Customers with our rack UPS want longer run time, so I need an add-on battery module: a 2U box of batteries with its own charger, which plugs into the UPS's 48 V battery bus. It works in parallel with the sealed lead-acid bank in there, so it has to be the same chemistry. I want at least 750 Wh nominal, and it must carry the full 70 A that the UPS can draw. Modules chain, for DC, mains and data, with four charging from one 10 A wall outlet even at 100 V. The connectors are fixed: keyed three-pole 75 A for DC, IEC C14 for mains in, IEC sheet F for mains out, and six-way modular jacks with RS-485. The UPS wants the voltage of every battery in the box. Mains is 100 to 240 V, and recharging should take a night, say 14 hours.

The rack opening is 450 x 88.9 mm, and we have 600 mm of depth including fittings, but not cord bends. Our side brackets are 2 mm thick and go on with M5x8 screws. Some people will stand it on edge by a desk, so the badge must read upright both ways. Keep it under 35 kg. An office IT person changes the batteries from the front, with no tools, the box still in the rack and the UPS on mains. Nothing they lift out may weigh over 15 kg. It lives indoors at 0 to 40 °C, IP20. Battery gas mustn't collect, and the earth bond must be 0.1 ohm or less.

We expect 4,000 a year. It's a middle-priced product: tidy, not lavish. We're a normal electronics enclosure firm: sheet metal, welding, coating and assembly in house, and outside suppliers for machining, mouldings, castings, stampings, extrusions, cut films, windings, circuit boards and cable work.

The designer's answer:

## What the UPS and the rack settle

48 V of lead-acid is four 12 V blocks in series. 750 Wh needs 15.6 Ah. Full load is 70 A, or 3,360 W. A short circuit could reach about 600 A per string (an estimate), so each string needs its own protection.

The rack opening is 450 mm wide. I make the steel case 432: with two 2 mm brackets that is 436, which leaves 7 mm a side for screw heads and play. The case is 85.5 high and the bezel 86.5.

## Which blocks, and which way up

| Option | Result |
|---|---|
| 9 Ah blocks upright | 100 mm over the terminals; too tall for 88.9 |
| Four 18 Ah blocks (181 x 77 x 167) on their sides | 77 high, which leaves about 4 mm for a beam over the open front; each half carries 24 V, so its plug takes all 70 A |
| **Eight 9 Ah blocks (151 x 65 x 94) on their sides, two strings** | 65 high; 18 Ah x 48 V = 864 Wh; 35 A per plug |
| All eight in one drawer | 20 kg before the tray; over the 15 kg limit |
| **One string per cartridge** | 4 x 2.5 kg plus about 1 kg of tray and wiring, so about 11 kg |

In each cartridge the lids of the two rows face each other across 13 mm, where the wiring and fuses lie. The tray is symmetrical and its lead leaves on the middle line, so a cartridge fits either bay.

## 23.6 mm for everything beside the cartridges

Two trays take 406 of the 432 mm, and the walls 2.4. The remaining 23.6 must hold guides, play and the leads from front to rear.

The M5x8 bracket screws reach 4.8 mm inside the wall. A lead duct along each wall would start behind them: 4.8 + 8.8 for leads + 0.9 of sheet = 14.5 a side, or 29 in all. That does not fit. One shared duct in the middle does: a divider 10.9 wide with 8.8 clear inside. Runners on the walls stand 5.0 proud, just past the screw tips. Each cartridge keeps 1.3 mm of side play.

## Holding the floor up at an open front

The floor is 1.2 mm sheet. Spanning 430 mm under 22 kg it would sag by about 20 mm as a simple strip. The divider is therefore welded along its middle as a rib. Behind, the bulkhead stiffens the floor; in front, the divider hangs from a channel over the bays.

The divider takes half the cartridges' weight, and half of that reaches the front: 54 N. The channel is 15.6 high with I = 1,460 mm⁴, so it sags 54 x 420³ / (48 x 210,000 x 1,460) = 0.27 mm. The cartridges pass 1.4 mm below it.

## Changing batteries with bare hands

Two sprung latches release the bezel. Behind it, three captive hand screws hold a steel battery cover, so live parts stay shut in with the bezel off. The plugs are then parted and each cartridge pulls out by its grip. The grip ends 1 mm behind the cover, so the cover also keeps the cartridge in.

The latch hooks are 2.4 mm deep behind the frame's jambs. Two pegs locate the bezel, and tabs on the battery cover block them if it is upside down. The badge insert is square with four hook windows, so it can be turned for use on edge. There, 30 kg stands 432 tall on a base 85.5 wide, and tips at about 11° at best (85.5 / 432 = 0.2). Before release it needs feet on the lower side wall, high enough for a finger to press the latch beneath; their width has to be worked out and tip-tested, also with a cartridge drawn, and they take floor space by the desk.

## 70 A, and what happens in a fault

- Each string: 10 AWG silicone wire, good for 51 A, with a 50 A fuse in the middle of the string. A loose cartridge is guarded too. But the receptacles on the blades are rated 40 A and the plugs 45 A, so a lasting overload can overheat them before the fuse blows. This stays open: a smaller fuse or stronger contacts must be chosen.
- Output: 10 mm² wire, good for 75 A, behind two 40 A fuses side by side. They sit between the bus and the DC cord, so they also guard the cord against a short fed by chained modules.
- The fuse board stands just inside the rear panel. The fuses pull out through a screwed hatch, and a rubber guard covers the minus pins beside them.

## Charging, data and gas

The rear room is 120 mm deep. It holds an isolated flyback charger, limited to 2 A and floating at 54.4 V, and a board that reads each block, bleeds the highest one and reports over RS-485. Mains passes a 10 A breaker before it splits to charger and outlet.

For gas, the usual float rule gives 0.05 x 24 cells x 1 mA/Ah x 18 Ah / 1,000 = 0.022 m³/h, which needs 28 x 0.022 = 0.6 cm² of opening. The slots in the bulkhead, above the cartridges, give 13.8 cm². The rear panel has a low row and a high row, of at least 12.4 cm² each.

## What each piece is made of

At 4,000 a year, dies for panels this large would not repay themselves, so punching and bending win. The visible front needs shapes and gloss that only moulds give cheaply.

| Pieces | Material | Process | What it asks of the shape |
|---|---|---|---|
| Base, divider, bulkhead, runners | steel DC01, 1.2 | turret punch, bend (not the runners), spot weld, powder coat | flat laps about 11 to 14 wide, one bend radius |
| Rear panel, battery cover; top cover (0.9) | steel DC01 | turret punch, powder coat; all but the top cover are bent | bare countersinks and earth points |
| Fuse cover | steel DC01, 0.9 | blanking die, powder coat | flat, two holes |
| Front frame (1.2), duct cover, trays (0.9) | galvanised steel DX51D | turret punch, bend | no coating on sliding faces |
| Bezel, gloss panel, insert, latches | PC-ABS V0 | injection moulding | draft, 2.5 mm outer skin on the bezel and gloss panel |
| Lids, charger film; pads; pin guard; labels | PC V0; foam; rubber CR; PET | steel-rule die | flat outlines |
| Boards | FR4 | etched and assembled | wide copper, creepage |
| Heat sinks | aluminium 6063-T6 | sawn extrusion | one section |
| Transformer | ferrite, copper | fired cores, wound coils | standard ETD39 parts |

The blocks, fuses, connectors, breaker, gland, grommets, captive screws and fasteners are bought.

## Order of assembly

1. Weld runners, divider and bulkhead into the base, press in studs and posts, and coat.
2. Fit grommets, probe, duct cover and sockets; rivet in the front frame.
3. Fit film, charger and management board.
4. Build the rear panel with its connectors and fuse board; screw it in and wire the case.
5. Fit fuses, hatch and top cover.
6. Load the trays, slide them in and plug them.
7. Fit battery cover and bezel.

## Check against the brief

| Target | Verdict |
|---|---|
| 750 Wh nominal, lead-acid, 48 V | met: 864 Wh |
| 70 A | met by ratings: 75 A wire, 80 A of fuses, 35 A per string through 40 A receptacles, if the strings share evenly; heating and the sharing between strings to be tested |
| Opening 450 x 88.9 | met: 441 over the latches, 86.5 high |
| Depth 600 | met: 528 over the gland, about 563 with a DC plug in the socket |
| 35 kg; 15 kg per lifted part | met: about 30 and 11 kg |
| 2 mm brackets, M5x8 | met at nominal sizes only, with 0.2 mm to spare: screw tips end 4.8 mm inside the wall, and the runners keep the trays 5.0 mm off it; a screw at the top of its length tolerance (8.29 mm) reaches 5.1 and can touch a tray, so the runners' ribs must be made higher, out of the 1.3 mm of side play |
| Battery change from the front without tools | not met until the plugs can break a load; the rest is met, if the brackets hold the bezel ahead of the rack's posts; beside the latches the opening leaves only 4 mm |
| Badge upright both ways | met for the square insert; the front label beside it does not turn |
| Standing on edge by a desk | not met until it has feet: it tips at about 11° at best |
| Fixed connectors | met for the three-pole 75 A DC socket and plug, the C14 inlet and the sheet F outlet; the two six-way jacks have their openings and peg holes, but are not in the model yet and must be added to the management board |
| Voltage of each battery | met by the five taps per string; accuracy to be tested |
| 100 to 240 V; overnight charge | to be tested: 18 Ah / 2 A = 9 h, plus the slow end |
| Four chargers on one outlet | to be tested: about 2.2 A each at 100 V, so 8.8 of 10 A |
| 0 to 40 °C | to be tested |
| IP20 | to be tested at the bought DC socket; the case's own vent slots are at most 6.4 mm wide |
| Gas | met lying flat, by the calculation above; to be tested on edge, where gas leaves at the top past the end of the battery cover (9.8 x 49 mm, less 0.5 cm² for the latch arm, = 4.3 cm²) and through the latch's notch (23 x 20 mm = 4.6 cm²); 0.6 cm² is needed |
| Earth bond 0.1 ohm | to be tested on every unit |
| Middle price | not costed |

Trade-offs, and what is still open among them:

- The latches are short and stiff: about 20 N each (an estimate, to be tested), and more if the finger presses further forward. Their full travel is felt only at the paddle's rear edge.
- With one cartridge out, the other cannot carry 70 A through its 50 A fuse. The plugs are not for parting under load. A mains failure during a change would load them, so before release they must become a pair rated to break that current at 54 V; how much it is, and whether such a pair fits the 8.8 mm duct, has to be worked out. The model still has the plugs that can't break a load, and it lacks the feet for use on edge.
- The charger has no boost stage, so the last part of a charge is slow.
- At 35 A a block gives well under its nominal capacity, so run time needs a test.
- Changing the output fuses takes a screwdriver.

design.py (build123d, millimetres) builds the pieces and their assembly, and ends with product, the parts list, where each made piece names the folder of its shop programs. Its other words: bodies: what moves as one, the first standing still; joins: how the copies of a body hold; joints: a tree, each at 0 in the pose drawn; after: joints that move first; holds_by: the pair that keeps a setting, or hand, or load; flexible: thin and springy; stops: copies that meet at the end of a range; order: each copy with the way it comes from, and how far; show: about six seconds of the product at work; set: formed after fitting; comes_out: pulls right out; in_place: wound, tied or threaded where it sits; limbs: a latch, tab or flap that bends as part of its piece; yearly: how many are made in a year; spec: the ratings, loads, sizes and flows of such a product; tools: tool points with their payload; harnesses: wires and cables with their ends, holds and runs, cut to length. Part 1 of 2:

FILE: design.py
"""2U rack battery module, 48 V 18 Ah: two cartridges behind a latched bezel, with its own charger."""
from math import cos, radians, sin, tan

from build123d import *


# Case: 2U to IEC 60297, for an opening of 450 x 88.9. The bezel's face is y = 0.
WIDTH, HEIGHT, DEPTH = 432, 85.5, 500
T, THIN = 1.21, 0.91  # 18 and 20 gauge, bent at a radius of one thickness
FRONT = 32  # where the steel begins
WALL_X, WALL_H = WIDTH / 2 - T, HEIGHT - THIN
EAR_X = WALL_X - 0.2  # a panel between the walls leaves room for the coat and the bends' scatter
WEB_X = EAR_X - 2 * T  # half its flat
LIP, FLANGE_X = 14, 200  # flanges
BRACKET_HOLES = ([(64, z) for z in (7, 17, 67.5, 77.5)] + [(114, z) for z in (7, 77.5)]
                 + [(y, z) for y in (249, 299) for z in (7, 65.5, 77.5)])  # for M5x8 through a bracket of 2; 7 deep to the cartridge
FOOT_HOLE = (433, 65.5)  # M4
COLLAR_H = {3: 1.1, 4: 1.3, 5: 1.5}  # by thread, as high as the hole's metal gives
RIVETS = [(44.5, 13.5), (44.5, 70.5)]
REAR_SCREWS = [(484, 16.5), (484, 67.5)]
TOP_X, TOP_Y = 208.5, (FRONT + 8.5, (FRONT + DEPTH) / 2, DEPTH - 8.5)  # top screws
MIDDLE_X, DIVIDER_SCREWS = 1, (100, 230, 360)
HEAD = 4.6  # small countersunk heads

# Bezel
BEZEL_W, BEZEL_H, CORNER, DRAFT, SKIN = 433, 86.5, 10, 2, 2.5
MID = BEZEL_H / 2
SEAM_X, BORDER_X = 69, -203
VENT_X, VENT_COLUMNS, VENT_PITCH = -190.5, 11, (24.6, 10.1)
VENT_L, VENT_H, VENT_FLAT, VENT_TIP = 20, 6.4, 11, 1.6
INSERT_X, INSERT, WINDOW, BEVEL, PRY = 113.5, 74, 76, 0.8, 21
NOTCH_Y, NOTCH_H, LATCH_H = 12, 54, 31
SEAT = 9.5  # depth of the bosses, of the carrier behind the gloss panel and of the insert
CARRIER_END, HOOK_X = 190, 28
CARRIER_SCREWS = [(x, z) for x in (160, 180) for z in (-27, 27)]
LATCH_X, LATCH_Z = 204, 10  # its screws
JAMB_X, CATCH, CATCH_PLAY = 209.8, 2.4, 0.3  # the barb hooks behind the frame's jamb
ARM_X, ARM_T, ARM_ROOT, ARM_SWING = JAMB_X - CATCH_PLAY, 1.2, SEAT + SKIN + 1, 8.5
PEG_X, PEG_Z, PEG, PEG_L = 205, 33.5, (5.6, 2), 11
LABEL_T = 0.2

# Bays
BLOCK_L, BLOCK_W, BLOCK_H = 151, 65, 94
BLADE_Y, BLADE_Z, BLADE_UP = -62, 22.5, 5  # F2 blades, 6.35 x 0.8, from the middle of the lid
GAP, PAD_T, PAD_X, FILM_T = 13, 3, 54, 0.5
STRING_FUSE, TAP_FUSE = (11.5, 46), (4, 14)  # across and long, over their sleeves
TRAY_X, TRAY_Y, TRAY_W, TRAY_H, GRIP_H, END_PLAY = 107.5, 69.5, 203, 66, 64, 1
TRAY_L, EAR_GAP = 2 * BLOCK_L + PAD_T + 2 * THIN, 0.2
BULKHEAD_Y = TRAY_Y + TRAY_L + EAR_GAP + THIN
RUNNER, RUNNER_AT, RUNNER_H, RIB_W = (41, 322), (214, 41.2), 3.8, 4.2
RAIL_Z, KEEPER_Z, KEEPER_H = 69, 73.8, 3.5  # the rail over the bays, and the ribs that keep a cartridge down
HAND_SCREWS, CLINCH_D = [(-60, 76.7), (60, 76.7), (0, 9)], 5.4
DUCT_POST, DUCT_POSTS = 10, [(y, z) for y in DIVIDER_SCREWS for z in (22.5, 60.5)]
DIVIDER_W, DUCT_X = DUCT_POST + THIN, (T - THIN) / 2
PLUG_Y, NOSE_Y, NOSE_Z, FINGER = 54, 71.5, 41.5, 3
POWER_Z, SENSE_Z, GROMMET_Z = ((NOSE_Z + d, NOSE_Z - d) for d in (9.5, 23.85, 15))
FINGER_Z = [NOSE_Z + d for d in (-28.7, -19, 0, 19, 28.7)]
POWER_PLUG, SENSE_PLUG, SOCKET_W = (7.9, 15.8, 8, 16), (8.5, 6.5, 6, 7), 8.5  # wide, high, in the socket, out of it
LEAD_Z, BUSH, GROMMET = NOSE_Z - T, 14, (26, 9)

# Rear room
PANEL_Y = DEPTH - T
BOARD_T, BOARD_Z, FUSE_POST = 1.6, 10, 25
CHARGER, CHARGER_AT = (192, 66), Pos(208, 450, BOARD_Z) * Rot(0, 0, 180)
CHARGER_HOLES = [(5, 5), (5, 56), (50, 5), (50, 56), (187, 5), (187, 42)]
SINKS, SINK_H, SINK_SCREW, TAB_Z = [(78, 50), (166, 50)], 35, (13, 3), 17
LEG_Y, DRAIN_Y, LEG_PITCH = -3, -7, 2.54
TRANSFORMER, CORE_T, COIL_Z, COIL_L, COIL_R = (122, 40), 12.5, 17.5, 26, (7.5, 8.8, 11.3, 12.6, 13.1)
WINDINGS = [f"{name} winding" for name in ("Inner primary", "Secondary", "Outer primary", "Bias")]
AIR_GAP = 0.8
FORMER_PINS = [(x, (k - 3.5) * 5.08) for x in (-15.24, 15.24) for k in range(8)]
MANAGER, MANAGER_AT = (140, 44), Pos(16, 454, BOARD_Z)
MANAGER_HOLES = [(28, 5), (5, 28), (57, 28), (135, 16)]
PORTS_X, PORT_PEG = (22, 40), (5.08, 37.6)  # RJ12 jacks
FUSE_X, FUSE_Z, FUSE_BOARD = -62, 42, (104, 72)
FUSE_AT = Pos(FUSE_X, DEPTH - FUSE_POST - BOARD_T, FUSE_Z) * Rot(-90, 0, 0)
FUSE_HOLES = [(x, y) for x in (-47, 47) for y in (-31, 31)]
FUSE_D, FUSE_L, CAP_L, FUSE_H, CLIP_L = 14.3, 51, 13, 11, 11  # fuse 14x51 in holder 14x51, IEC 60269-2
FUSES = [(-6, -20), (-6, 2)]
CLIPS = [Pos(at) * Rot(0, 0, turn) * Pos((FUSE_L - CLIP_L) / 2, 0) for at in FUSES for turn in (0, 180)]
CLIP_PINS = [(x, y) for x in (-3.5, 3.5) for y in (-2.5, 2.5)]
TERMINALS = [(-6, -9), (-6, 8), (-6, -26), (-41, -9)] + [(x, 27) for x in (36, 12, -12, -36)]  # strings, socket, cord: plus, then minus
TERMINAL_H, TERMINAL_PITCH, PIN_HOLE, BLADE_T, LUG_T = 6, 4.435, 1.85, 0.8, 1
HATCH, HATCH_Z, FUSE_COVER_X = (72, 48), 51, 43
DC_X, GLAND_X, POLE, DC_SCREW = -157, -190, 16, 31
OUTLET_X, BREAKER_X, INLET_X, MAINS_Z = 122, 156, 187, 58
FLOOR_STUDS = [(4, 466), (-100, 402), (-130, 402)]  # earth: bond to the rear panel, DC socket, DC cord
PANEL_STUDS = [(4, 34), (196, 20), (172, 20)]  # bond to the base, inlet, outlet
PROBE = (12, 6, 3)

UP = (Align.CENTER, Align.CENTER, Align.MIN)
DOWN = (Align.CENTER, Align.CENTER, Align.MAX)
FORWARD, BACKWARD, FLIPPED = Rot(90, 0, 0), Rot(-90, 0, 0), Rot(180, 0, 0)


def block(x, y, z, mode=Mode.ADD):
    """A box between the given faces."""
    with Locations((min(x), min(y), min(z))):
        Box(*(abs(b - a) for a, b in (x, y, z)), align=Align.MIN, mode=mode)


def strip(plane, points, start, end, t=T):
    """Sheet folded along its middle line, from start to end along the plane's normal."""
    with BuildPart() as p:
        with BuildSketch(plane.offset(start)):
            with BuildLine():
                FilletPolyline(*points, radius=1.5 * t)
            trace(line_width=t)
        extrude(amount=end - start, dir=plane.z_dir)
    add(p.part)


def holes(places, d, depth=T):
    with Locations(*places):
        Cylinder(d / 2, 2 * depth, mode=Mode.SUBTRACT)


def collars(places, d):
    """Extruded and tapped holes; each place lies on the face that the collar rises from."""
    with Locations(*places):
        Cylinder((d + T) / 2, COLLAR_H[d], align=UP)
    holes(places, d)


def countersinks(places, d=3.4):
    with Locations(*places):
        CounterSinkHole(d / 2, HEAD / 2, T, counter_sink_angle=90)


def ribs(places, size, h, t=T):
    """Ribs embossed in sheet, with a top of this size and flanks of 45 degrees."""
    for depth, mode in ((0, Mode.ADD), (t, Mode.SUBTRACT)):
        with BuildPart() as p:
            with BuildSketch(Plane.XY.offset(-depth)):
                RectangleRounded(size[0] + 2 * h, size[1] + 2 * h, 1 + h)
            extrude(amount=h, taper=45)
        with Locations(*places):
            add(p.part, mode=mode)


def on_walls(points, x=WIDTH / 2, facing=1):
    """Places (y, z) on both side walls, looking out (1) or in (-1)."""
    return [Pos(s * x, y, z) * Rot(0, 90 * s * facing, 0) for s in (-1, 1) for y, z in points]


def on_floor(board, points):
    return [Pos(0, 0, -BOARD_Z) * board * Pos(x, y) for x, y in points]


def on_rear(x, z, y=DEPTH):
    return Pos(x, y, z) * BACKWARD


CLINCH_AT = [on_rear(x, z, FRONT + T) for x, z in HAND_SCREWS]
EARTH_AT = [Pos(at) for at in FLOOR_STUDS] + [on_rear(*at) * FLIPPED for at in PANEL_STUDS]
DUCT_POST_AT, DUCT_SCREW_AT = ([Pos(s * DIVIDER_W / 2, y, z) * Rot(0, 90, 0) for y, z in DUCT_POSTS] for s in (-1, 1))
KEEPER_AT, KEEPER = on_walls([((NOSE_Y + BULKHEAD_Y) / 2, KEEPER_Z)], DIVIDER_W / 2), (RIB_W, 286)


# The panels of the case share its origin, on the floor under the middle of the bezel's face.
def make_base():
    x, top = WALL_X + T / 2, WALL_H - T / 2
    half = [(x, T / 2), (x, top), (WIDTH / 2 - LIP, top)]
    lip, tab = WIDTH / 2 - 26, DIVIDER_W / 2
    with BuildPart() as p:
        strip(Plane.XZ, [(-u, v) for u, v in reversed(half)] + half, -DEPTH, -FRONT)
        for s in (-1, 1):  # lips keep the cartridges down
            strip(Plane.XZ, [(s * TOP_X, top), (s * lip, top), (s * lip, RAIL_Z + 0.5)], 2 - BULKHEAD_Y, -FRONT - LIP - 1)
        block((-tab - 3, tab + 3), (FRONT, FRONT + 5), (0, T), Mode.SUBTRACT)
        strip(Plane.YZ, [(FRONT + 6, T / 2), (FRONT + T / 2, T / 2), (FRONT + T / 2, 13.8)], -tab, tab)  # tab for a hand screw
        collars(CLINCH_AT[2:], 4)
        collars(on_walls(BRACKET_HOLES, WALL_X, -1), 5)
        collars(on_walls([FOOT_HOLE], WALL_X, -1), 4)
        collars([Pos(s * TOP_X, y, WALL_H - T) * FLIPPED for s in (-1, 1) for y in TOP_Y], 3)
        countersinks(on_walls(RIVETS + REAR_SCREWS))
        holes(on_floor(CHARGER_AT, CHARGER_HOLES) + on_floor(MANAGER_AT, MANAGER_HOLES), 4.2)
        holes(EARTH_AT[:3], 4)
    return p.part


TOP_SCREWS = ([Pos(s * TOP_X, y, HEIGHT) for s in (-1, 1) for y in TOP_Y]
              + [Pos(MIDDLE_X, y, HEIGHT) for y in (TOP_Y[0], *DIVIDER_SCREWS, TOP_Y[2])])


def make_top_cover():
    with BuildPart() as p:
        block((-WIDTH / 2, WIDTH / 2), (FRONT, DEPTH), (WALL_H, HEIGHT))
        countersinks(TOP_SCREWS)
    return p.part


def cross_panel(y, way, ear, ear_z, foot=(FLANGE_X, LIP, T)):
    """A web across the case with its face at y; flanges and side ears point along way. The foot: half length, width, height."""
    m, x, top, low = y + way * T / 2, EAR_X - T / 2, WALL_H - T / 2, foot[2] + T / 2
    block((-WEB_X, WEB_X), (y, y + way * T), (3 * T, WALL_H - 2 * T))
    strip(Plane.XY, [(-x, y + way * ear), (-x, m), (x, m), (x, y + way * ear)], *ear_z)
    block((-JAMB_X, JAMB_X), (y - T, y + T), (0, foot[2] + 2 * T), Mode.SUBTRACT)
    strip(Plane.YZ, [(y + way * LIP, top), (m, top), (m, low), (y + way * foot[1], low)], -foot[0], foot[0])
    for s in (-1, 1):  # the base's flanges lie here
        block((s * FLANGE_X, s * WALL_X), (y - LIP, y + LIP), (WALL_H - 2 * T, HEIGHT), Mode.SUBTRACT)


def make_front_frame():  # a channel over the bays, with a jamb down each wall
    with BuildPart() as p:
        cross_panel(FRONT, 1, 20, (3 * T, WALL_H - 2 * T), foot=(JAMB_X - 3, 7, RAIL_Z))
        with Locations([(s * PEG_X, FRONT, MID + PEG_Z) for s in (-1, 1)]):
            Box(PEG[0] + 0.2, 2 * T, PEG[0] - 0.2, mode=Mode.SUBTRACT)  # draft leaves 5.1 of the peg here
        holes(CLINCH_AT[:2], CLINCH_D)
        holes([Pos(MIDDLE_X, TOP_Y[0], WALL_H)], 3.6)
        for place in on_walls(RIVETS, EAR_X - T, -1):
            countersinks([place])
    return p.part


def make_divider():  # parts the bays and ducts the leads; its beak hangs the floor from the frame's channel
    x, edge, top = (T - DIVIDER_W) / 2, DIVIDER_W / 2, WALL_H - T / 2
    web, beak = (-edge, T - edge), (FRONT + 3, FRONT + LIP)
    with BuildPart() as p:
        strip(Plane.XZ, [(edge, 1.5 * T), (x, 1.5 * T), (x, top - 5)], -BULKHEAD_Y, 2.5 - NOSE_Y)
        block(web, (beak[0], NOSE_Y), (RAIL_Z + T + 0.3, top - 4))
        strip(Plane.XZ, [(x, top - 5), (x, top), (edge, top)], -BULKHEAD_Y, -beak[1] - 3)
        strip(Plane.XZ, [(x, top - 5), (x, top - T), (edge, top - T)], -beak[1], -beak[0])
        block(web, (BULKHEAD_Y - 2, BULKHEAD_Y), (NOSE_Z - 30, NOSE_Z + 30), Mode.SUBTRACT)  # clears the grommets
        with Locations([(x, NOSE_Y + THIN / 2, z) for z in FINGER_Z]):
            Box(2 * T, THIN + 0.4, FINGER + 0.4, mode=Mode.SUBTRACT)
        holes(DUCT_POST_AT, 4.2)
        ribs(KEEPER_AT[:1], KEEPER, KEEPER_H)
        collars([Pos(MIDDLE_X, y, WALL_H - T) * FLIPPED for y in DIVIDER_SCREWS] + [Pos(MIDDLE_X, TOP_Y[0], WALL_H - 2 * T) * FLIPPED], 3)
    return p.part


def make_duct_cover():  # shuts the divider; the sockets snap in between its fingers, whose tips lie in the divider's slots
    edge, m = DIVIDER_W / 2, NOSE_Y + THIN / 2
    with BuildPart() as p:
        block((edge - THIN, edge), (NOSE_Y + 2.5, BULKHEAD_Y - 2), (2 * T + 0.4, WALL_H - T - 0.4))
        for z in FINGER_Z:
            strip(Plane.XY, [(edge - THIN / 2, m + 4), (edge - THIN / 2, m), (0.2 - edge, m)], z - FINGER / 2, z + FINGER / 2, THIN)
        ribs(KEEPER_AT[1:], KEEPER, KEEPER_H, THIN)
        countersinks(DUCT_SCREW_AT)
    return p.part


def make_runner():  # its two ribs guide a cartridge past the collars and the brackets' screws, and carry it in a tower
    with BuildPart() as p:
        Box(*RUNNER, T, align=UP)
        ribs([Pos(s * 12, 0, T) for s in (-1, 1)], (RIB_W, RUNNER[1] - 14), RUNNER_H)
    return p.part


def slots(places, length, width, angle=0):
    with BuildPart() as p:
        with BuildSketch():
            SlotOverall(length, width, rotation=angle)
        extrude(amount=T, both=True)
    with Locations(*places):
        add(p.part, mode=Mode.SUBTRACT)


def make_bulkhead():
    with BuildPart() as p:
        cross_panel(BULKHEAD_Y, 1, LIP, (3 * T, 56))
        for s in (-1, 1):
            block((s * (WEB_X - 2), s * WALL_X), (BULKHEAD_Y, BULKHEAD_Y + T), (56, WALL_H), Mode.SUBTRACT)
        slots([on_rear(DUCT_X, z, BULKHEAD_Y) for z in GROMMET_Z], *GROMMET, 90)
        slots([on_rear(s * x, 74, BULKHEAD_Y) for s in (-1, 1) for x in range(35, 200, 30)], 24, 5)
    return p.part


def make_rear_panel():
    ports = [((MANAGER_AT * Pos(x, 0)).position.X, 18.5, 15, 16) for x in PORTS_X]
    windows = [(INLET_X, MAINS_Z, 27.5, 20),  # IEC 60320 C14
               (OUTLET_X, MAINS_Z, 32.5, 25),  # IEC 60320 sheet F
               (DC_X, FUSE_Z, POLE + 3, 3 * POLE + 3), (FUSE_X, HATCH_Z, *HATCH), *ports]
    with BuildPart() as p:
        cross_panel(DEPTH, -1, 22, (3 * T, WALL_H - 2 * T))
        for x, z, w, h in windows:
            with Locations(on_rear(x, z)):
                Box(w, h, 2 * T, mode=Mode.SUBTRACT)
        holes([on_rear(GLAND_X, FUSE_Z)], 25.4)  # gland hole M25
        holes([on_rear(BREAKER_X, MAINS_Z)], 10.3)
        holes([on_rear(FUSE_X + x, FUSE_Z - y) for x, y in FUSE_HOLES], 4.2)
        holes(EARTH_AT[3:], 4)
        slots([on_rear(x, 58) for x in range(16, 100, 8)], 32, 4, 90)
        slots([on_rear(x, 23) for x in range(72, 148, 8)], 32, 4, 90)  # air comes in low
        collars([on_rear(FUSE_X + s * FUSE_COVER_X, FUSE_Z, PANEL_Y) * FLIPPED for s in (-1, 1)]
                + [on_rear(DC_X, FUSE_Z + s * DC_SCREW, PANEL_Y) * FLIPPED for s in (-1, 1)]
                + on_walls(REAR_SCREWS, EAR_X - T, -1) + [Pos(MIDDLE_X, TOP_Y[2], WALL_H - T) * FLIPPED], 3)
    return p.part


def plate(size, t, points=(), d=3.2, r=2, align=Align.CENTER):
    with BuildPart() as p:
        with BuildSketch():
            RectangleRounded(*size, r, align=align)
        extrude(amount=t)
        if points:
            holes(points, d, t)
    return p.part


def make_fuse_cover():
    return plate(FUSE_BOARD, THIN, [(-FUSE_COVER_X, 0), (FUSE_COVER_X, 0)], 3.4, 3)


def make_pin_guard():  # stuck over the pins of the minus studs, so that the hatch bares one pole only
    return plate((86, 16), 3)


def make_battery_cover():
    y, foot = FRONT - T / 2, 5.8
    with BuildPart() as p:
        strip(Plane.YZ, [(y, 81.5), (y, foot), (FRONT + 10, foot)], -200, 200)
        block((-11, 11), (FRONT - T, FRONT + 10), (0, foot + 3), Mode.SUBTRACT)
        block((-8, 8), (FRONT - T, FRONT), (3, foot + 3))
        block((-65.5, 65.5), (FRONT - T, FRONT), (80, 83))
        block((-PEG_X - 4, PEG_X + 4), (FRONT - T, FRONT), (foot + 3, 20))  # bars the pegs of a bezel that is upside down
        holes([on_rear(x, z, FRONT) for x, z in HAND_SCREWS], 6.4)
        slots([on_rear(x, z, FRONT) for x in range(124, 190, 8) for z in (24, 61)], 24, 4, 90)
    return p.part


def make_tray():  # its grip reaches forward to the battery cover
    m, x, reach = THIN / 2, (TRAY_W - THIN) / 2, FRONT + END_PLAY + THIN / 2 - TRAY_Y
    flat = TRAY_W / 2 - 2 * THIN
    with BuildPart() as p:
        strip(Plane.XZ, [(-x, TRAY_H), (-x, m), (x, m), (x, TRAY_H)], 2 * THIN - TRAY_L, -2 * THIN, THIN)
        strip(Plane.YZ, [(-5, GRIP_H), (m, GRIP_H), (m, m), (TRAY_L - m, m), (TRAY_L - m, TRAY_H)], -flat, flat, THIN)
        block((-75, 75), (-18, -4), (GRIP_H - m, GRIP_H + m))  # narrow at its ends, where fingers reach the plugs
        strip(Plane.YZ, [(reach, GRIP_H - 14), (reach, GRIP_H), (-LIP, GRIP_H)], -45, 45, THIN)
        for s in (-1, 1):  # ears round the end walls take the pull on the grip, and round the corners
            for root, y in ((LIP, -m - EAR_GAP), (TRAY_L - LIP, TRAY_L + m + EAR_GAP)):
                strip(Plane.XY, [(s * x, root), (s * x, y), (s * (x - 9), y)], 4, GRIP_H - 3, THIN)
        holes([on_rear(0, LEAD_Z, 0)], BUSH)
        ribs([Pos(0, TRAY_L / 2, THIN)], (GAP - 5, 270), 2, THIN)  # keeps the two rows of blocks apart
    return p.part


def make_pad():
    return plate((80, 40), PAD_T + 1)  # squeezed by a quarter


def make_cartridge_lid():
    return plate((2 * BLOCK_H, 2 * BLOCK_L - 4), FILM_T, r=5)


def make_charger_film():
    with BuildPart() as p:
        with Locations((-2, -2)):
            add(plate((CHARGER[0] + 4, 54), FILM_T, align=Align.MIN))
        holes(CHARGER_HOLES, 5)
    return p.part


def make_front_label():
    return plate((54, 80), LABEL_T, r=3)


def make_rating_label():
    return plate((148, 48), LABEL_T)


# Bezel, gloss panel and latch share an origin in the middle of the bezel's face.
def bezel_form(inset=0, face=None, x=(-BEZEL_W, BEZEL_W)):
    """The bezel's drafted outside, or what lies inset from it, from its face back to the steel."""
    face = inset if face is None else face
    with BuildPart() as p:
        with BuildSketch(Plane.XZ.offset(-FRONT)):
            Rectangle(BEZEL_W - 2 * inset, BEZEL_H - 2 * inset)
        extrude(amount=FRONT - face, taper=DRAFT)
        fillet(p.edges().filter_by(Axis.Z).group_by(Axis.Y)[0], CORNER - inset)
        fillet([e for e in p.edges() if e.center().Y < FRONT - 1 and abs(e.center().Z) > 1], 0.8 if inset else 0.4)
        with Locations(Pos(sum(x) / 2, 0) * Rot(0, 0, -0.6)):  # cut ends are drafted too
            Box(abs(x[1] - x[0]), 3 * FRONT, 2 * BEZEL_H, mode=Mode.INTERSECT)
    return p.part


def bosses(points):
    with Locations([on_rear(x, z, SKIN) for x, z in points]):
        Cone(3, 2.9, SEAT - SKIN, align=UP)
    holes([on_rear(x, z, SEAT) for x, z in points], 2.3, SEAT - 1.8)


def bezel_end(side, seam):
    """The shell from the seam to one end, with the latch's notch and bosses, and a peg for the frame."""
    span = (seam, side * BEZEL_W)
    with BuildPart() as webs:  # under the latch's foot, and from the peg to the end wall
        for z, top in ((0, SEAT), (PEG_Z, FRONT - 0.5)):
            with BuildSketch(Plane(on_rear(side * (PEG_X + 4), z, SKIN))):
                Rectangle(16, PEG[1])
            extrude(amount=top - SKIN, taper=0.5)
        add(bezel_form(1), mode=Mode.INTERSECT)
    with BuildPart() as peg:  # a pointed cross, which finds its hole from 2 off
        length = FRONT + PEG_L - SKIN
        with BuildSketch(), PolarLocations(0, 2, angular_range=180):
            Rectangle(*PEG)
        extrude(amount=length, taper=0.5)
        Cone(0.5 + length * tan(radians(25)), 0.5, length, align=UP, mode=Mode.INTERSECT)
    with BuildPart() as p:
        add(bezel_form(x=span))
        add(bezel_form(SKIN, x=span), mode=Mode.SUBTRACT)
        with BuildSketch(Plane.XZ.offset(-FRONT)), Locations((side * BEZEL_W / 2, 0)):
            Rectangle(10, NOTCH_H)
        extrude(amount=FRONT - NOTCH_Y, taper=1, mode=Mode.SUBTRACT)
        add([webs.part, on_rear(side * PEG_X, PEG_Z, SKIN) * peg.part])
        bosses([(side * LATCH_X, z) for z in (-LATCH_Z, LATCH_Z)])
    return p.part


NEST = SKIN + 0.2  # the carrier lies this far inside the gloss panel
VENTS = [(VENT_X + c * VENT_PITCH[0], (r - 3 - c % 2 / 2) * VENT_PITCH[1])
         for c in range(VENT_COLUMNS) for r in range(7 + c % 2)]


def make_bezel():
    quarter = [(VENT_L / 2, VENT_TIP / 2), (VENT_FLAT / 2, VENT_H / 2)]
    half = quarter + [(-x, z) for x, z in reversed(quarter)]
    with BuildPart() as carrier:
        add(bezel_form(x=(SEAM_X - SKIN, SEAM_X)))
        add(bezel_form(NEST, SEAT, (SEAM_X, CARRIER_END)))
        add(bezel_form(NEST + 1.5, SEAT + SKIN), mode=Mode.SUBTRACT)
        holes([on_rear(x, z, SEAT) for x, z in CARRIER_SCREWS], 3.3, SKIN)
        with Locations(on_rear(INSERT_X, 0, SEAT)), PolarLocations(HOOK_X - 1.4, 4):  # the insert can be turned for tower use
            Box(3, 10.4, 2 * SKIN, mode=Mode.SUBTRACT)
    with BuildPart() as vent:
        with BuildSketch(Plane.XZ):
            Polygon(*half, *[(-x, -z) for x, z in half], align=None)
        extrude(amount=-SKIN, taper=DRAFT)
    with BuildPart() as p:
        add([bezel_end(-1, SEAM_X), carrier.part])
        with Locations([(x, 0, z) for x, z in VENTS]):
            add(vent.part, mode=Mode.SUBTRACT)
        with BuildSketch(Plane.XZ):  # the fine line round the grille
            for inset, mode in ((0, Mode.ADD), (0.6, Mode.SUBTRACT)):
                with Locations((BORDER_X - 0.3 + inset, 0)):
                    Rectangle(SEAM_X - BORDER_X + 1, 82.4 - 2 * inset, align=(Align.MIN, Align.CENTER), mode=mode)
        extrude(amount=-0.4, mode=Mode.SUBTRACT)
    return p.part


def make_gloss_panel():
    with BuildPart() as p:
        add(bezel_end(1, SEAM_X + 0.3))
        bosses(CARRIER_SCREWS)
        with BuildSketch(Plane.XZ), Locations((INSERT_X, 0)):
            RectangleRounded(WINDOW, WINDOW, 3.5)
            with PolarLocations(WINDOW / 2, 2, start_angle=180, angular_range=180):  # fingernail notches
                RectangleRounded(3.6, PRY, 1)
        extrude(amount=-SKIN, mode=Mode.SUBTRACT)
        with BuildSketch(Plane.XZ), Locations((INSERT_X, 0)):  # the bevel round the window
            RectangleRounded(WINDOW + 2 * BEVEL, WINDOW + 2 * BEVEL, 3.5 + BEVEL)
        extrude(amount=-SKIN, taper=45, mode=Mode.SUBTRACT)
    return p.part


def cap(inset):
    with BuildPart() as p:
        with BuildSketch(Plane.XZ.offset(-SEAT)):
            RectangleRounded(INSERT - 2 * inset, INSERT - 2 * inset, 3.2 - inset)
        extrude(amount=SEAT - inset, taper=1)
        fillet(p.edges().group_by(Axis.Y)[0], 0.6 if inset else 1)
    return p.part


def make_insert():
    with BuildPart() as p:
        add(cap(0))
        add(cap(2), mode=Mode.SUBTRACT)
        block((-INSERT, INSERT), (2, SEAT), (-6, 6), Mode.SUBTRACT)  # the side cores pass here
        catch = SEAT + SKIN
        with BuildSketch():  # snap hooks, sloped at 45 degrees behind so that a fingernail frees them
            Polygon((HOOK_X - 1.4, 2), (HOOK_X, 2), (HOOK_X, catch), (HOOK_X + 0.55, catch + 0.55), (HOOK_X + 0.55, catch + 1),
                    (HOOK_X - 0.2, catch + 3), (HOOK_X - 1.1, catch + 3), align=None)
            mirror(about=Plane.YZ)
        extrude(amount=5, both=True)
    return p.part


PADDLE_X, PADDLE_Y, PADDLE_T, FLARE = 217.6, (14, 29), 1.6, 3


def make_latch():
    back, barb, h = ARM_X - ARM_T, JAMB_X + CATCH, LATCH_H / 2
    catch, stem = FRONT + T + CATCH_PLAY, sum(PADDLE_Y) / 2 + 1
    stop = back - (stem - ARM_ROOT) * tan(radians(ARM_SWING))
    with BuildPart() as p:
        with BuildSketch() as s:  # foot, spring arm, and a barb with a lead-in of 30 degrees
            Polygon((LATCH_X - 4, SEAT), (ARM_X, SEAT), (ARM_X, catch), (barb, catch), (barb, catch + 0.6),
                    (back + 1, catch + 5.6), (back, catch + 5.6), (back, SEAT + SKIN), (LATCH_X - 4, SEAT + SKIN), align=None)
            fillet(s.vertices().sort_by_distance((back, SEAT + SKIN))[0], 1)
            with Locations(((back + PADDLE_X) / 2, stem)):
                Rectangle(PADDLE_X - back, PADDLE_T)
            with Locations((PADDLE_X - PADDLE_T, PADDLE_Y[0])):
                Rectangle(PADDLE_T + FLARE + 1, PADDLE_Y[1] - PADDLE_Y[0], align=Align.MIN)
        extrude(amount=h, taper=0.5)
        with BuildSketch():  # a buttress stops the arm before it is overbent
            Polygon((LATCH_X - 3.8, SEAT + 2), (stop, SEAT + 2), (stop, stem), (stop - 3, stem), align=None)
        extrude(amount=SKIN / 2, taper=1)
        with BuildSketch(Plane.XZ):  # the finger cradle
            Polygon((PADDLE_X, 0), (PADDLE_X + 9, 0), (PADDLE_X + 9, h), (PADDLE_X + FLARE, h), (PADDLE_X, h - 6), align=None)
            Polygon((barb + 1, h - 6), (PADDLE_X - PADDLE_T, h - 6), (PADDLE_X + FLARE - PADDLE_T, h), (barb + 1, h), align=None)
        extrude(amount=-FRONT, mode=Mode.SUBTRACT)
        with BuildSketch(Plane.XZ.offset(-SEAT)), Locations((LATCH_X, h)):  # open slots for the screws
            SlotCenterToCenter(2 * (h - LATCH_Z), 3.1, rotation=90)
        extrude(amount=-SKIN, mode=Mode.SUBTRACT)
        mirror(about=Plane.XY)
    return p.part


def make_charger_board():
    with BuildPart() as p:
        add(plate(CHARGER, BOARD_T, CHARGER_HOLES, align=Align.MIN))
        with Locations(SINKS):
            holes([(s * SINK_SCREW[0], SINK_SCREW[1]) for s in (-1, 1)], 3.2, BOARD_T)
            holes([(s * LEG_PITCH, LEG_Y) for s in (-1, 1)], 1.2, BOARD_T)
        holes([Pos(SINKS[0]) * Pos(0, DRAIN_Y)], 1.2, BOARD_T)
        with Locations(TRANSFORMER):
            holes(FORMER_PINS, 1.3, BOARD_T)
    return p.part


def make_management_board():
    pegs = [(x + s * PORT_PEG[0], PORT_PEG[1]) for x in PORTS_X for s in (-1, 1)]
    return plate(MANAGER, BOARD_T, MANAGER_HOLES + pegs, align=Align.MIN)


def make_fuse_board():
    with BuildPart() as p:
        add(plate(FUSE_BOARD, BOARD_T, FUSE_HOLES))
        with Locations(TERMINALS), GridLocations(TERMINAL_PITCH, TERMINAL_PITCH, 3, 3):
            Hole(PIN_HOLE / 2)
        with Locations(CLIPS):
            holes(CLIP_PINS, PIN_HOLE, BOARD_T)
    return p.part


def sink_section():
    with BuildSketch() as s:
        Rectangle(38, 6, align=(Align.CENTER, Align.MIN))
        with GridLocations(7.2, 0, 6, 1):
            Rectangle(2, 15, align=(Align.CENTER, Align.MIN))
        fillet(s.vertices(), 0.6)
    return s.sketch


def make_heat_sink():
    with BuildPart() as p:
        extrude(sink_section(), SINK_H)
        feet = [(s * SINK_SCREW[0], SINK_SCREW[1]) for s in (-1, 1)]
        holes(feet, 3, 8)
        holes(feet, 2.5, 10)
        holes([on_rear(0, TAB_Z, 0)], 3, 7)
    return p.part


def make_core_half():  # ETD core 39, its middle leg ground back for the air gap
    with BuildPart() as p:
        Box(CORE_T, 39.1, 19.8, align=DOWN)
        Cylinder(30.1 / 2, 14.6, align=DOWN, mode=Mode.SUBTRACT)
        with Locations((0, 0, -AIR_GAP / 2)):
            Cylinder(12.4 / 2, 15, align=DOWN)
    return p.part


def make_coil_former():  # ETD bobbin 39, lying, 16 pins
    with BuildPart() as p:
        with Locations(Pos(0, 0, COIL_Z) * Rot(0, 90, 0)):
            Cylinder(14.5, COIL_L + 2)
            Cylinder(14.5, COIL_L, mode=Mode.SUBTRACT)
            Cylinder(COIL_R[0], COIL_L)
            Cylinder(6.5, COIL_L + 2, mode=Mode.SUBTRACT)
        with GridLocations(COIL_L + 6, 0, 2, 1):
            Box(6, 42, COIL_Z - CORE_T / 2, align=UP)
        with Locations(FORMER_PINS):
            Cylinder(0.5, 3.5, align=DOWN)
    return p.part


def winding(layer):  # the room of its turns and tape; the tails soldered to the former's pins are left out
    with BuildPart() as p:
        Cylinder(COIL_R[layer + 1], COIL_L)
        Hole(COIL_R[layer])
    return p.part


def make_inner_primary_winding():
    return winding(0)


def make_secondary_winding():
    return winding(1)


def make_outer_primary_winding():
    return winding(2)


def make_bias_winding():
    return winding(3)


def full_pack(drain):
    """TO-220F, standing with its back on y = 0; a drain leg is cranked forward for creepage."""
    with BuildPart() as p:
        block((-5, 5), (-4.6, 0), (4.4, 13.4))
        block((-5, 5), (-2.6, 0), (13.4, 20.3))
        holes([on_rear(0, TAB_Z, 0)], 3.2, 3)
        with Locations([(s * LEG_PITCH, LEG_Y, 0.5) for s in (-1, 1)] + [(0, DRAIN_Y, 0.5)] * drain):
            Box(0.8, 0.5, 8)
        if drain:
            block((-0.4, 0.4), (DRAIN_Y, LEG_Y), (4, 4.5))
    return p.part


def make_transistor():
    return full_pack(True)


def make_rectifier():
    return full_pack(False)


def make_battery():  # on its side, the lid on x = 0
    with BuildPart() as p:
        Box(BLOCK_H, BLOCK_L, BLOCK_W, align=(Align.MAX, Align.CENTER, Align.CENTER))
        fillet(p.edges(), 1.5)
        with Locations([(0, BLADE_Y, s * BLADE_Z) for s in (-1, 1)]):
            block((0, BLADE_UP), (-2, -2 + BLADE_T), (-3.175, 3.175))
            block((BLADE_UP - BLADE_T / 2, BLADE_UP + BLADE_T / 2), (-2, 8), (-3.175, 3.175))
    return p.part


def sleeved(across, length):
    with BuildPart() as p:
        Box(across, length, across, align=(Align.MIN, Align.CENTER, Align.CENTER))
        fillet(p.edges().filter_by(Axis.Y), 0.3 * across)
    return p.part


def snap_body(w, h, length, flange, rim=(1.5, 1.5), sheet=T):
    """A housing that snaps into a panel whose outer face is z = 0."""
    Box(w + 2 * rim[0], h + 2 * rim[1], flange, align=UP)
    Box(w, h, length, align=DOWN)
    with BuildPart() as barbs:
        with BuildSketch(Plane.YZ), Locations((0, -sheet - 1.6)):
            Trapezoid(h + 1.4, 3, 76, rotation=180)
        extrude(amount=w / 4, both=True)
    add(barbs.part)


def socket(w, h, inside, outside):
    mouth = NOSE_Y - PLUG_Y - outside
    with BuildPart() as p:
        snap_body(SOCKET_W, h, outside, mouth, (0, 1.3), THIN)
        with Locations((0, 0, mouth)):
            Box(w - 1.5, h - 1.5, inside, align=DOWN, mode=Mode.SUBTRACT)
    return p.part


def make_power_socket():
    return socket(*POWER_PLUG)


def make_sense_socket():
    return socket(*SENSE_PLUG)


def plug(w, h, inside, outside):
    with BuildPart() as p:
        Box(w, h, outside, align=DOWN)
        Box(w - 1.6, h - 1.6, outside + inside, align=DOWN)
    return p.part


def make_power_plug():
    return plug(*POWER_PLUG)


def make_sense_plug():
    return plug(*SENSE_PLUG)


# IEC 60320, seen from outside with the earth up: line is on the left of the inlet, and on the right of the outlet.
IEC_POLES = {side: {"L": (x, 3), "N": (-x, 3), "PE": (0, -4)} for side, x in (("inlet", 7), ("outlet", -7))}
IEC_BODY, TAB_L = 17, 9


def tabs(points, z):
    with Locations([(x, y, z) for x, y in points]):
        Box(BLADE_T, 6.3, TAB_L, align=DOWN)


def make_mains_inlet():  # IEC 60320 C14
    with BuildPart() as p:
        snap_body(27.2, 19.7, IEC_BODY, 2.5)
        with BuildSketch(Plane.XY.offset(2.5)) as s:
            Rectangle(24, 16.3)
            chamfer(s.vertices().group_by(Axis.Y)[0], 4.5)
        extrude(amount=-17, mode=Mode.SUBTRACT)
        with Locations((-7, 2, -14.5), (7, 2, -14.5), (0, -2, -14.5)):
            Box(2, 4, 14, align=UP)
        tabs(IEC_POLES["inlet"].values(), -IEC_BODY)
    return p.part


def make_mains_outlet():  # IEC 60320 sheet F
    with BuildPart() as p:
        snap_body(32.2, 24.7, IEC_BODY, 2.5)
        with BuildSketch() as nose:
            Rectangle(23, 15.5)
            chamfer(nose.vertices().group_by(Axis.Y)[0], 4.5)
        with BuildSketch(Plane.XY.offset(2.5)):
            Rectangle(29.5, 22)
            add(nose.sketch, mode=Mode.SUBTRACT)
            with Locations((-7, 2), (7, 2), (0, -2)):
                Rectangle(2.5, 5)
        extrude(amount=-17, mode=Mode.SUBTRACT)
        tabs(IEC_POLES["outlet"].values(), -IEC_BODY)
    return p.part


BREAKER_L = 30


def make_breaker():
    with BuildPart() as p:
        Box(14, 28, BREAKER_L, align=DOWN)
        Cylinder(5, 9, align=UP)
        Cylinder(3.2, 13, align=UP)
        tabs([(0, -8), (0, 8)], -BREAKER_L)
    return p.part


DC_L = 36


def make_dc_socket():  # three 75 A poles; contacts and key are left out here and on the plug
    with BuildPart() as p:
        add(plate((POLE + 8, 2 * DC_SCREW + 8), 3, [(0, -DC_SCREW), (0, DC_SCREW)], 3.4))
        Box(POLE + 2.5, 3 * POLE + 2.5, DC_L, align=DOWN)
        with Locations((0, 0, 3)), GridLocations(0, POLE, 1, 3):
            Box(POLE - 2, POLE - 2, 16, align=DOWN, mode=Mode.SUBTRACT)
    return p.part


def make_dc_plug():
    with BuildPart() as p:
        Box(3 * POLE + 6, POLE + 8, 60, align=UP)
        chamfer(p.edges().filter_by(Axis.Y).group_by(Axis.Z)[0], 14)
        with Locations((0, 0, 60)), GridLocations(POLE, 0, 3, 1):
            Box(POLE - 2.4, POLE - 2.4, 15, align=UP)
            Box(POLE - 6, 5, 15, align=UP, mode=Mode.SUBTRACT)
    return p.part


def nut(d, flats, h):
    with BuildPart() as p:
        with BuildSketch():
            RegularPolygon(flats / 2, 6, major_radius=False)
            Circle(d / 2, mode=Mode.SUBTRACT)
        extrude(amount=h)
    return p.part


CORD_D = 13.5


def make_gland():  # gland M25 x 1.5
    with BuildPart() as p:
        add(nut(CORD_D, 29, 5))
        Cylinder(12.5, 28, align=UP)
        Cylinder(12.5, 9, align=DOWN)
        with Locations((0, 0, 10)):
            add(nut(CORD_D, 29, 14))
        Hole(CORD_D / 2)
    return p.part


def make_bushing():  # as shut on the cartridge's lead
    with BuildPart() as p:
        with BuildSketch(Plane.XZ):
            r, bore, catch = BUSH / 2 - 0.1, 5.3, -THIN - 0.1
            Polygon((bore, 1.5), (bore, -3.7), (r - 0.3, -3.7), (r + 0.5, catch), (r, catch), (r, 0), (r + 1.5, 0), (r + 1.5, 1.5), align=None)
        revolve()
    return p.part


def make_grommet():
    with BuildPart() as p:
        for more, start, depth, mode in ((2, -1, 1, Mode.ADD), (0, 0, T, Mode.ADD), (2, T, 1, Mode.ADD), (-2, -1, T + 2, Mode.SUBTRACT)):
            with BuildSketch(Plane.XY.offset(start)):
                SlotOverall(GROMMET[0] + more, GROMMET[1] + more, rotation=90)
            extrude(amount=depth, mode=mode)
    return p.part


def make_terminal():
    with BuildPart() as p:
        Box(11, 11, TERMINAL_H, align=UP)
        Cylinder(2.5, TERMINAL_H + 10, align=UP)
        with GridLocations(TERMINAL_PITCH, TERMINAL_PITCH, 3, 3):
            Cylinder(0.8, 3, align=DOWN)
    return p.part


def make_fuse():
    with BuildPart() as p:
        Cylinder(FUSE_D / 2 - 0.3, FUSE_L, rotation=(0, 90, 0))
        with GridLocations(FUSE_L - CAP_L, 0, 2, 1):
            Cylinder(FUSE_D / 2, CAP_L, rotation=(0, 90, 0))
    return p.part


def make_fuse_clip():  # its jaws are drawn at rest, 0.3 closer than the cap
    r, t = (FUSE_D - 0.3) / 2, 0.7
    with BuildPart() as p:
        with BuildSketch(Plane.YZ):
            for wall, mode in ((t, Mode.ADD), (0, Mode.SUBTRACT)):
                with Locations((0, FUSE_H)):
                    Circle(r + wall, mode=mode)
                    Rectangle(8 + 2 * wall, FUSE_H - t + wall, align=(Align.CENTER, Align.MAX), mode=mode)
                with Locations((0, FUSE_H + 5.5)):
                    Trapezoid(14.4 + 2 * wall, 3.5, 62, rotation=180, mode=mode)
        extrude(amount=CLIP_L / 2, both=True)
        stop = CLIP_L / 2 + 0.75 + t / 2
        strip(Plane.XZ, [(0, t / 2), (stop, t / 2), (stop, FUSE_H + 2)], -2.5, 2.5, t)
        with Locations(CLIP_PINS):
            Cylinder(0.8, 3, align=DOWN)
    return p.part


def ring(bore, d, h):
    with BuildPart() as p:
        Cylinder(d / 2, h, align=UP)
        Hole(bore / 2)
    return p.part


def pan_screw(d, length, head=5.6):
    with BuildPart() as p:
        Cylinder(head / 2, 2.4, align=UP)
        fillet(p.edges().sort_by(Axis.Z)[-1], 1.2)
        Cylinder(d / 2, length, align=DOWN)
        cross(2.4)
    return p.part


def cross(z):
    with Locations((0, 0, z)), PolarLocations(0, 2, angular_range=180):
        Box(2.6, 0.6, 1.6, mode=Mode.SUBTRACT)


def make_case_screw():
    with BuildPart() as p:
        Cone(1.5, HEAD / 2, HEAD / 2 - 1.5, align=DOWN)
        Cylinder(1.5, 5, align=DOWN)
        cross(0)
    return p.part


def make_rivet():  # set flush on both sides, so that the cartridge passes
    half = (WIDTH / 2 - EAR_X + T) / 2
    with BuildPart() as p:
        Cone(1.6, HEAD / 2, HEAD / 2 - 1.6, align=DOWN)
        Cylinder(1.6, half, align=DOWN)
        mirror(about=Plane.XY.offset(-half))
    return p.part


def make_clinch_nut():
    with BuildPart() as p:
        Cylinder(7.9 / 2, 2, align=UP)
        Cylinder(CLINCH_D / 2, 0.9, align=DOWN)
        Hole(2)
    return p.part


FERRULE_H, KNOB_D, UNSCREW = 7, 9.5, 4.2


def make_screw_ferrule():
    with BuildPart() as p:
        Cylinder(4, FERRULE_H, align=UP)
        Cylinder(6.48 / 2, T, align=DOWN)  # a self-clinching knurl
        Hole(1.55)
        Cylinder(2.1, 2 * (UNSCREW - T), mode=Mode.SUBTRACT)
    return p.part


def make_hand_screw():
    with BuildPart() as p:
        with Locations((0, 0, FERRULE_H)):
            Cylinder(KNOB_D / 2, 6, align=UP)
            Cylinder(1.5, FERRULE_H + T, align=DOWN)
            with PolarLocations(KNOB_D / 2 + 0.2, 16):
                Cylinder(0.6, 6, align=UP, mode=Mode.SUBTRACT)
        with Locations((0, 0, -T)):
            Cylinder(2, 3.5, align=DOWN)
        cross(FERRULE_H + 6)
    return p.part


FACE = Pos(0, 0, MID)
LATCHES = [FACE * Rot(0, turn, 0) for turn in (180, 0)]
TRAYS = [Pos(s * TRAY_X, TRAY_Y, T) for s in (-1, 1)]
# Blocks 1 and 3 have their blades in front, 2 and 4 behind, so that facing terminals miss each other.
BLOCKS = [Pos(side * GAP / 2, THIN + PAD_T + (k // 2 + 0.5) * BLOCK_L, THIN + BLOCK_W / 2) * Rot(*turn)
          for k, (side, turn) in enumerate([(-1, (0, 0, 0)), (1, (0, 0, 180)), (1, (0, 180, 0)), (-1, (180, 0, 0))])]
TAPPED = [(2, -1), (3, -1), (3, 1), (0, 1), (1, 1)]  # block and pole, from 0 to 48 V
TAP_FUSE_AT = [BLOCKS[n] * Pos(0, BLADE_Y + 40, pole * (BLADE_Z - 7 if (n, pole) == (3, 1) else BLADE_Z + 7)) for n, pole in TAPPED]
STRING_FUSE_AT = BLOCKS[0] * Pos(0, BLADE_Y + 52, -BLADE_Z)
PROBE_AT = on_rear(-50, 14, BULKHEAD_Y + T)
ON_CHARGER = CHARGER_AT * Pos(0, 0, BOARD_T)
SINK_AT = [ON_CHARGER * Pos(at) for at in SINKS]
COIL_AT = ON_CHARGER * Pos(*TRANSFORMER, COIL_Z) * Rot(0, 90, 0)
POSTS = on_floor(CHARGER_AT, CHARGER_HOLES) + on_floor(MANAGER_AT, MANAGER_HOLES)
TERMINAL_AT = [FUSE_AT * Pos(at) * FLIPPED for at in TERMINALS]  # the studs face away from the hatch
LUG_AT = [at * Pos(0, 0, TERMINAL_H) for at in TERMINAL_AT]
HAND_AT = [Pos(x, FRONT - T, z) * FORWARD for x, z in HAND_SCREWS]
INLET_AT, OUTLET_AT, BREAKER_AT = on_rear(INLET_X, MAINS_Z), on_rear(OUTLET_X, MAINS_Z), on_rear(BREAKER_X, MAINS_Z, PANEL_Y)
PLUG_AT = Pos(60, DEPTH + 75, POLE / 2 + 4) * Rot(90, 90, 0)

if __name__ == "__main__":
    battery, tray, bushing, latch, core, sink = make_battery(), make_tray(), make_bushing(), make_latch(), make_core_half(), make_heat_sink()
    case_screw, short_screw, long_screw, bezel_screw = make_case_screw(), pan_screw(3, 6), pan_screw(3, 8), pan_screw(2.9, 9.5, 5.5)
    terminal, hand_screw = make_terminal(), make_hand_screw()
    assembly = Compound(children=[
        Location() * make_base(),  # Base-1
        Location() * make_top_cover(),  # Top cover-1
        Location() * make_front_frame(),  # Front frame-1
        Location() * make_divider(),  # Divider-1
        Location() * make_duct_cover(),  # Duct cover-1
        *[at * make_runner() for at in on_walls([RUNNER_AT], WALL_X, -1)],  # Runner
        Location() * make_bulkhead(),  # Bulkhead-1
        Location() * make_rear_panel(),  # Rear panel-1
        on_rear(FUSE_X, FUSE_Z) * make_fuse_cover(),  # Fuse cover-1
        Location() * make_battery_cover(),  # Battery cover-1
        *[at * make_screw_ferrule() for at in HAND_AT],  # Screw ferrule
        *[at * hand_screw for at in HAND_AT],  # Hand screw
        *[at * make_clinch_nut() for at in CLINCH_AT[:2]],  # Clinch nut
        *[at * make_rivet() for at in on_walls(RIVETS)],  # Rivet
        *[at * case_screw for at in on_walls(REAR_SCREWS) + TOP_SCREWS + DUCT_SCREW_AT],  # Case screw
        Plane.YZ.offset(WIDTH / 2) * Pos(405, 38) * make_rating_label(),  # Rating label-1
        FACE * make_bezel(),  # Bezel-1
        FACE * make_gloss_panel(),  # Gloss panel-1
        FACE * Pos(INSERT_X, 0) * make_insert(),  # Insert-1
        FACE * Pos(179.5, 0) * FORWARD * make_front_label(),  # Front label-1
        *[at * latch for at in LATCHES],  # Latch
        *[at * on_rear(LATCH_X, z, SEAT + SKIN) * bezel_screw for at in LATCHES for z in (-LATCH_Z, LATCH_Z)],  # Bezel screw
        *[FACE * on_rear(x, z, SEAT + SKIN) * bezel_screw for x, z in CARRIER_SCREWS],  # Bezel screw
        *[at * tray for at in TRAYS],  # Tray
        *[at * seat * battery for at in TRAYS for seat in BLOCKS],  # Battery

        *[at * STRING_FUSE_AT * sleeved(*STRING_FUSE) for at in TRAYS],  # String fuse
        *[at * seat * sleeved(*TAP_FUSE) for at in TRAYS for seat in TAP_FUSE_AT],  # Tap fuse
        *[at * on_rear(s * PAD_X, THIN + BLOCK_W / 2, THIN) * make_pad() for at in TRAYS for s in (-1, 1)],  # Pad
        *[at * Pos(0, THIN + PAD_T + BLOCK_L, THIN + BLOCK_W) * make_cartridge_lid() for at in TRAYS],  # Cartridge lid
        *[at * Pos(0, 0, LEAD_Z) * FORWARD * bushing for at in TRAYS],  # Bushing
        *[on_rear(DUCT_X, z, BULKHEAD_Y) * make_grommet() for z in GROMMET_Z],  # Grommet
        PROBE_AT * Box(*PROBE, align=UP),  # Temperature probe-1
        *[Pos(DUCT_X, NOSE_Y, z) * FORWARD * make_power_socket() for z in POWER_Z],  # Power socket
        *[Pos(DUCT_X, NOSE_Y, z) * FORWARD * make_sense_socket() for z in SENSE_Z],  # Sense socket
        *[Pos(DUCT_X, PLUG_Y, z) * FORWARD * make_power_plug() for z in POWER_Z],  # Power plug
        *[Pos(DUCT_X, PLUG_Y, z) * FORWARD * make_sense_plug() for z in SENSE_Z],  # Sense plug
        *[at * ring(3, 4.2, BOARD_Z) for at in POSTS + DUCT_POST_AT],  # Standoff
        *[on_rear(FUSE_X + x, FUSE_Z - y) * FLIPPED * ring(3, 4.2, FUSE_POST) for x, y in FUSE_HOLES],  # Long standoff
        CHARGER_AT * Pos(0, 0, T - BOARD_Z) * make_charger_film(),  # Charger film-1
        CHARGER_AT * make_charger_board(),  # Charger board-1
        MANAGER_AT * make_management_board(),  # Management board-1
        FUSE_AT * make_fuse_board(),  # Fuse board-1
        *[at * Pos(0, 0, BOARD_Z + BOARD_T) * short_screw for at in POSTS],  # Short screw
        *[FUSE_AT * Pos(at) * FLIPPED * short_screw for at in FUSE_HOLES],  # Short screw
        *[on_rear(FUSE_X + s * FUSE_COVER_X, FUSE_Z, DEPTH + THIN) * short_screw for s in (-1, 1)],  # Short screw
        *[at * sink for at in SINK_AT],  # Heat sink
        SINK_AT[0] * make_transistor(),  # Transistor-1
        SINK_AT[1] * make_rectifier(),  # Rectifier-1
        *[at * Pos(0, -2.6, TAB_Z) * FORWARD * long_screw for at in SINK_AT],  # Long screw
        *[at * Pos(s * SINK_SCREW[0], SINK_SCREW[1], -BOARD_T) * FLIPPED * long_screw for at in SINK_AT for s in (-1, 1)],  # Long screw
        *[on_rear(DC_X, FUSE_Z + s * DC_SCREW, DEPTH + 3) * long_screw for s in (-1, 1)],  # Long screw
        ON_CHARGER * Pos(TRANSFORMER) * make_coil_former(),  # Coil former-1
        COIL_AT * make_inner_primary_winding(),  # Inner primary winding-1
        COIL_AT * make_secondary_winding(),  # Secondary winding-1
        COIL_AT * make_outer_primary_winding(),  # Outer primary winding-1
        COIL_AT * make_bias_winding(),  # Bias winding-1
        *[COIL_AT * Rot(turn, 0, 0) * core for turn in (0, 180)],  # Core half
        *[at * terminal for at in TERMINAL_AT],  # Terminal
        *[FUSE_AT * at * Pos(0, 0, BOARD_T) * make_fuse_clip() for at in CLIPS],  # Fuse clip
        *[FUSE_AT * Pos(*at, BOARD_T + FUSE_H) * make_fuse() for at in FUSES],  # Fuse
        FUSE_AT * Pos(0, TERMINALS[-1][1], BOARD_T) * make_pin_guard(),  # Pin guard-1
        *[at * Pos(0, 0, LUG_T) * ring(5.3, 10, 0.5) for at in LUG_AT],  # Spring washer
        *[at * Pos(0, 0, LUG_T + 0.5) * nut(5, 8, 4.7) for at in LUG_AT],  # Terminal nut
        *[at * Cylinder(2, 10, align=UP) for at in EARTH_AT],  # Earth stud
        *[at * Pos(0, 0, T + LUG_T) * ring(4.3, 9, 0.5) for at in EARTH_AT],  # Earth washer
        *[at * Pos(0, 0, T + LUG_T + 0.5) * nut(4, 7, 3.2) for at in EARTH_AT],  # Earth nut
        INLET_AT * make_mains_inlet(),  # Mains inlet-1
        OUTLET_AT * make_mains_outlet(),  # Mains outlet-1
        BREAKER_AT * make_breaker(),  # Breaker-1
        on_rear(BREAKER_X, MAINS_Z) * nut(10, 14, 2.5),  # Breaker nut-1
        on_rear(DC_X, FUSE_Z) * make_dc_socket(),  # DC socket-1
        on_rear(GLAND_X, FUSE_Z) * make_gland(),  # Gland-1
        on_rear(GLAND_X, FUSE_Z, PANEL_Y - 6) * nut(25, 32, 6),  # Gland nut-1
        PLUG_AT * make_dc_plug(),  # DC plug-1
    ])


def copies(name, first, last=None):
    """Names of copies: the first so many, or from first to last."""
    return [f"{name}-{k}" for k in (range(first, last + 1) if last else range(1, first + 1))]


def made(material, finish, *names):
    return {n: {"folder": n.lower().replace(" ", "_"), "material": material, "finish": finish} for n in names}


def bought(name, finish, material, grams, *threads):
    """Threads are (male, d, pitch, from z, to z)."""
    return {"bought": name, "finish": finish, "material": material, "grams": grams,
            "threads": [{"male": m, "d": d, "pitch": p, "from": [0, 0, a], "to": [0, 0, b]} for m, d, p, a, b in threads]}


def put(names, way, travel=30):
    return {"put": [names] if isinstance(names, str) else names, "from": way, "travel": travel}


def fuses_on(battery):
    """The fuses that are taped to a block's lid; blocks count from 0."""
    k, n = divmod(battery, 4)
    return [f"Tap fuse-{5 * k + i}" for i, tap in enumerate(TAPPED, 1) if tap[0] == n] + [f"String fuse-{k + 1}"] * (n == 0)


LEFT, RIGHT, FORE, AFT, ABOVE, BELOW = [-1, 0, 0], [1, 0, 0], [0, -1, 0], [0, 1, 0], [0, 0, 1], [0, 0, -1]
PAINT, BLACK = "#2b292c paint", "#161618 plastic"


def point(place, *at):
    return [round(v, 2) for v in (place * Pos(*at)).position]


# Ends by "lead" and "mould" are crimped contacts in bought housings
def end(copy, by, place, at, out, **more):
    """A wire's end on a copy; at and out are in that copy's own frame."""
    return {"on": copy, "by": by, "at": point(place, *at), "out": point(Rot(*place.orientation), *out), **more}


def taps(string):
    return [f"{'AB'[string]}{volts}" for volts in (0, 12, 24, 36, 48)]


TERMINAL_NETS = ["BUS"] * 3 + ["OUT"] + ["0V"] * 4
AMPS = 70
STRING_WIRE, BUS_WIRE, EARTH = "AWG10 silicone ", "10 mm2 silicone ", " green-yellow"  # good for 51 and 75 A
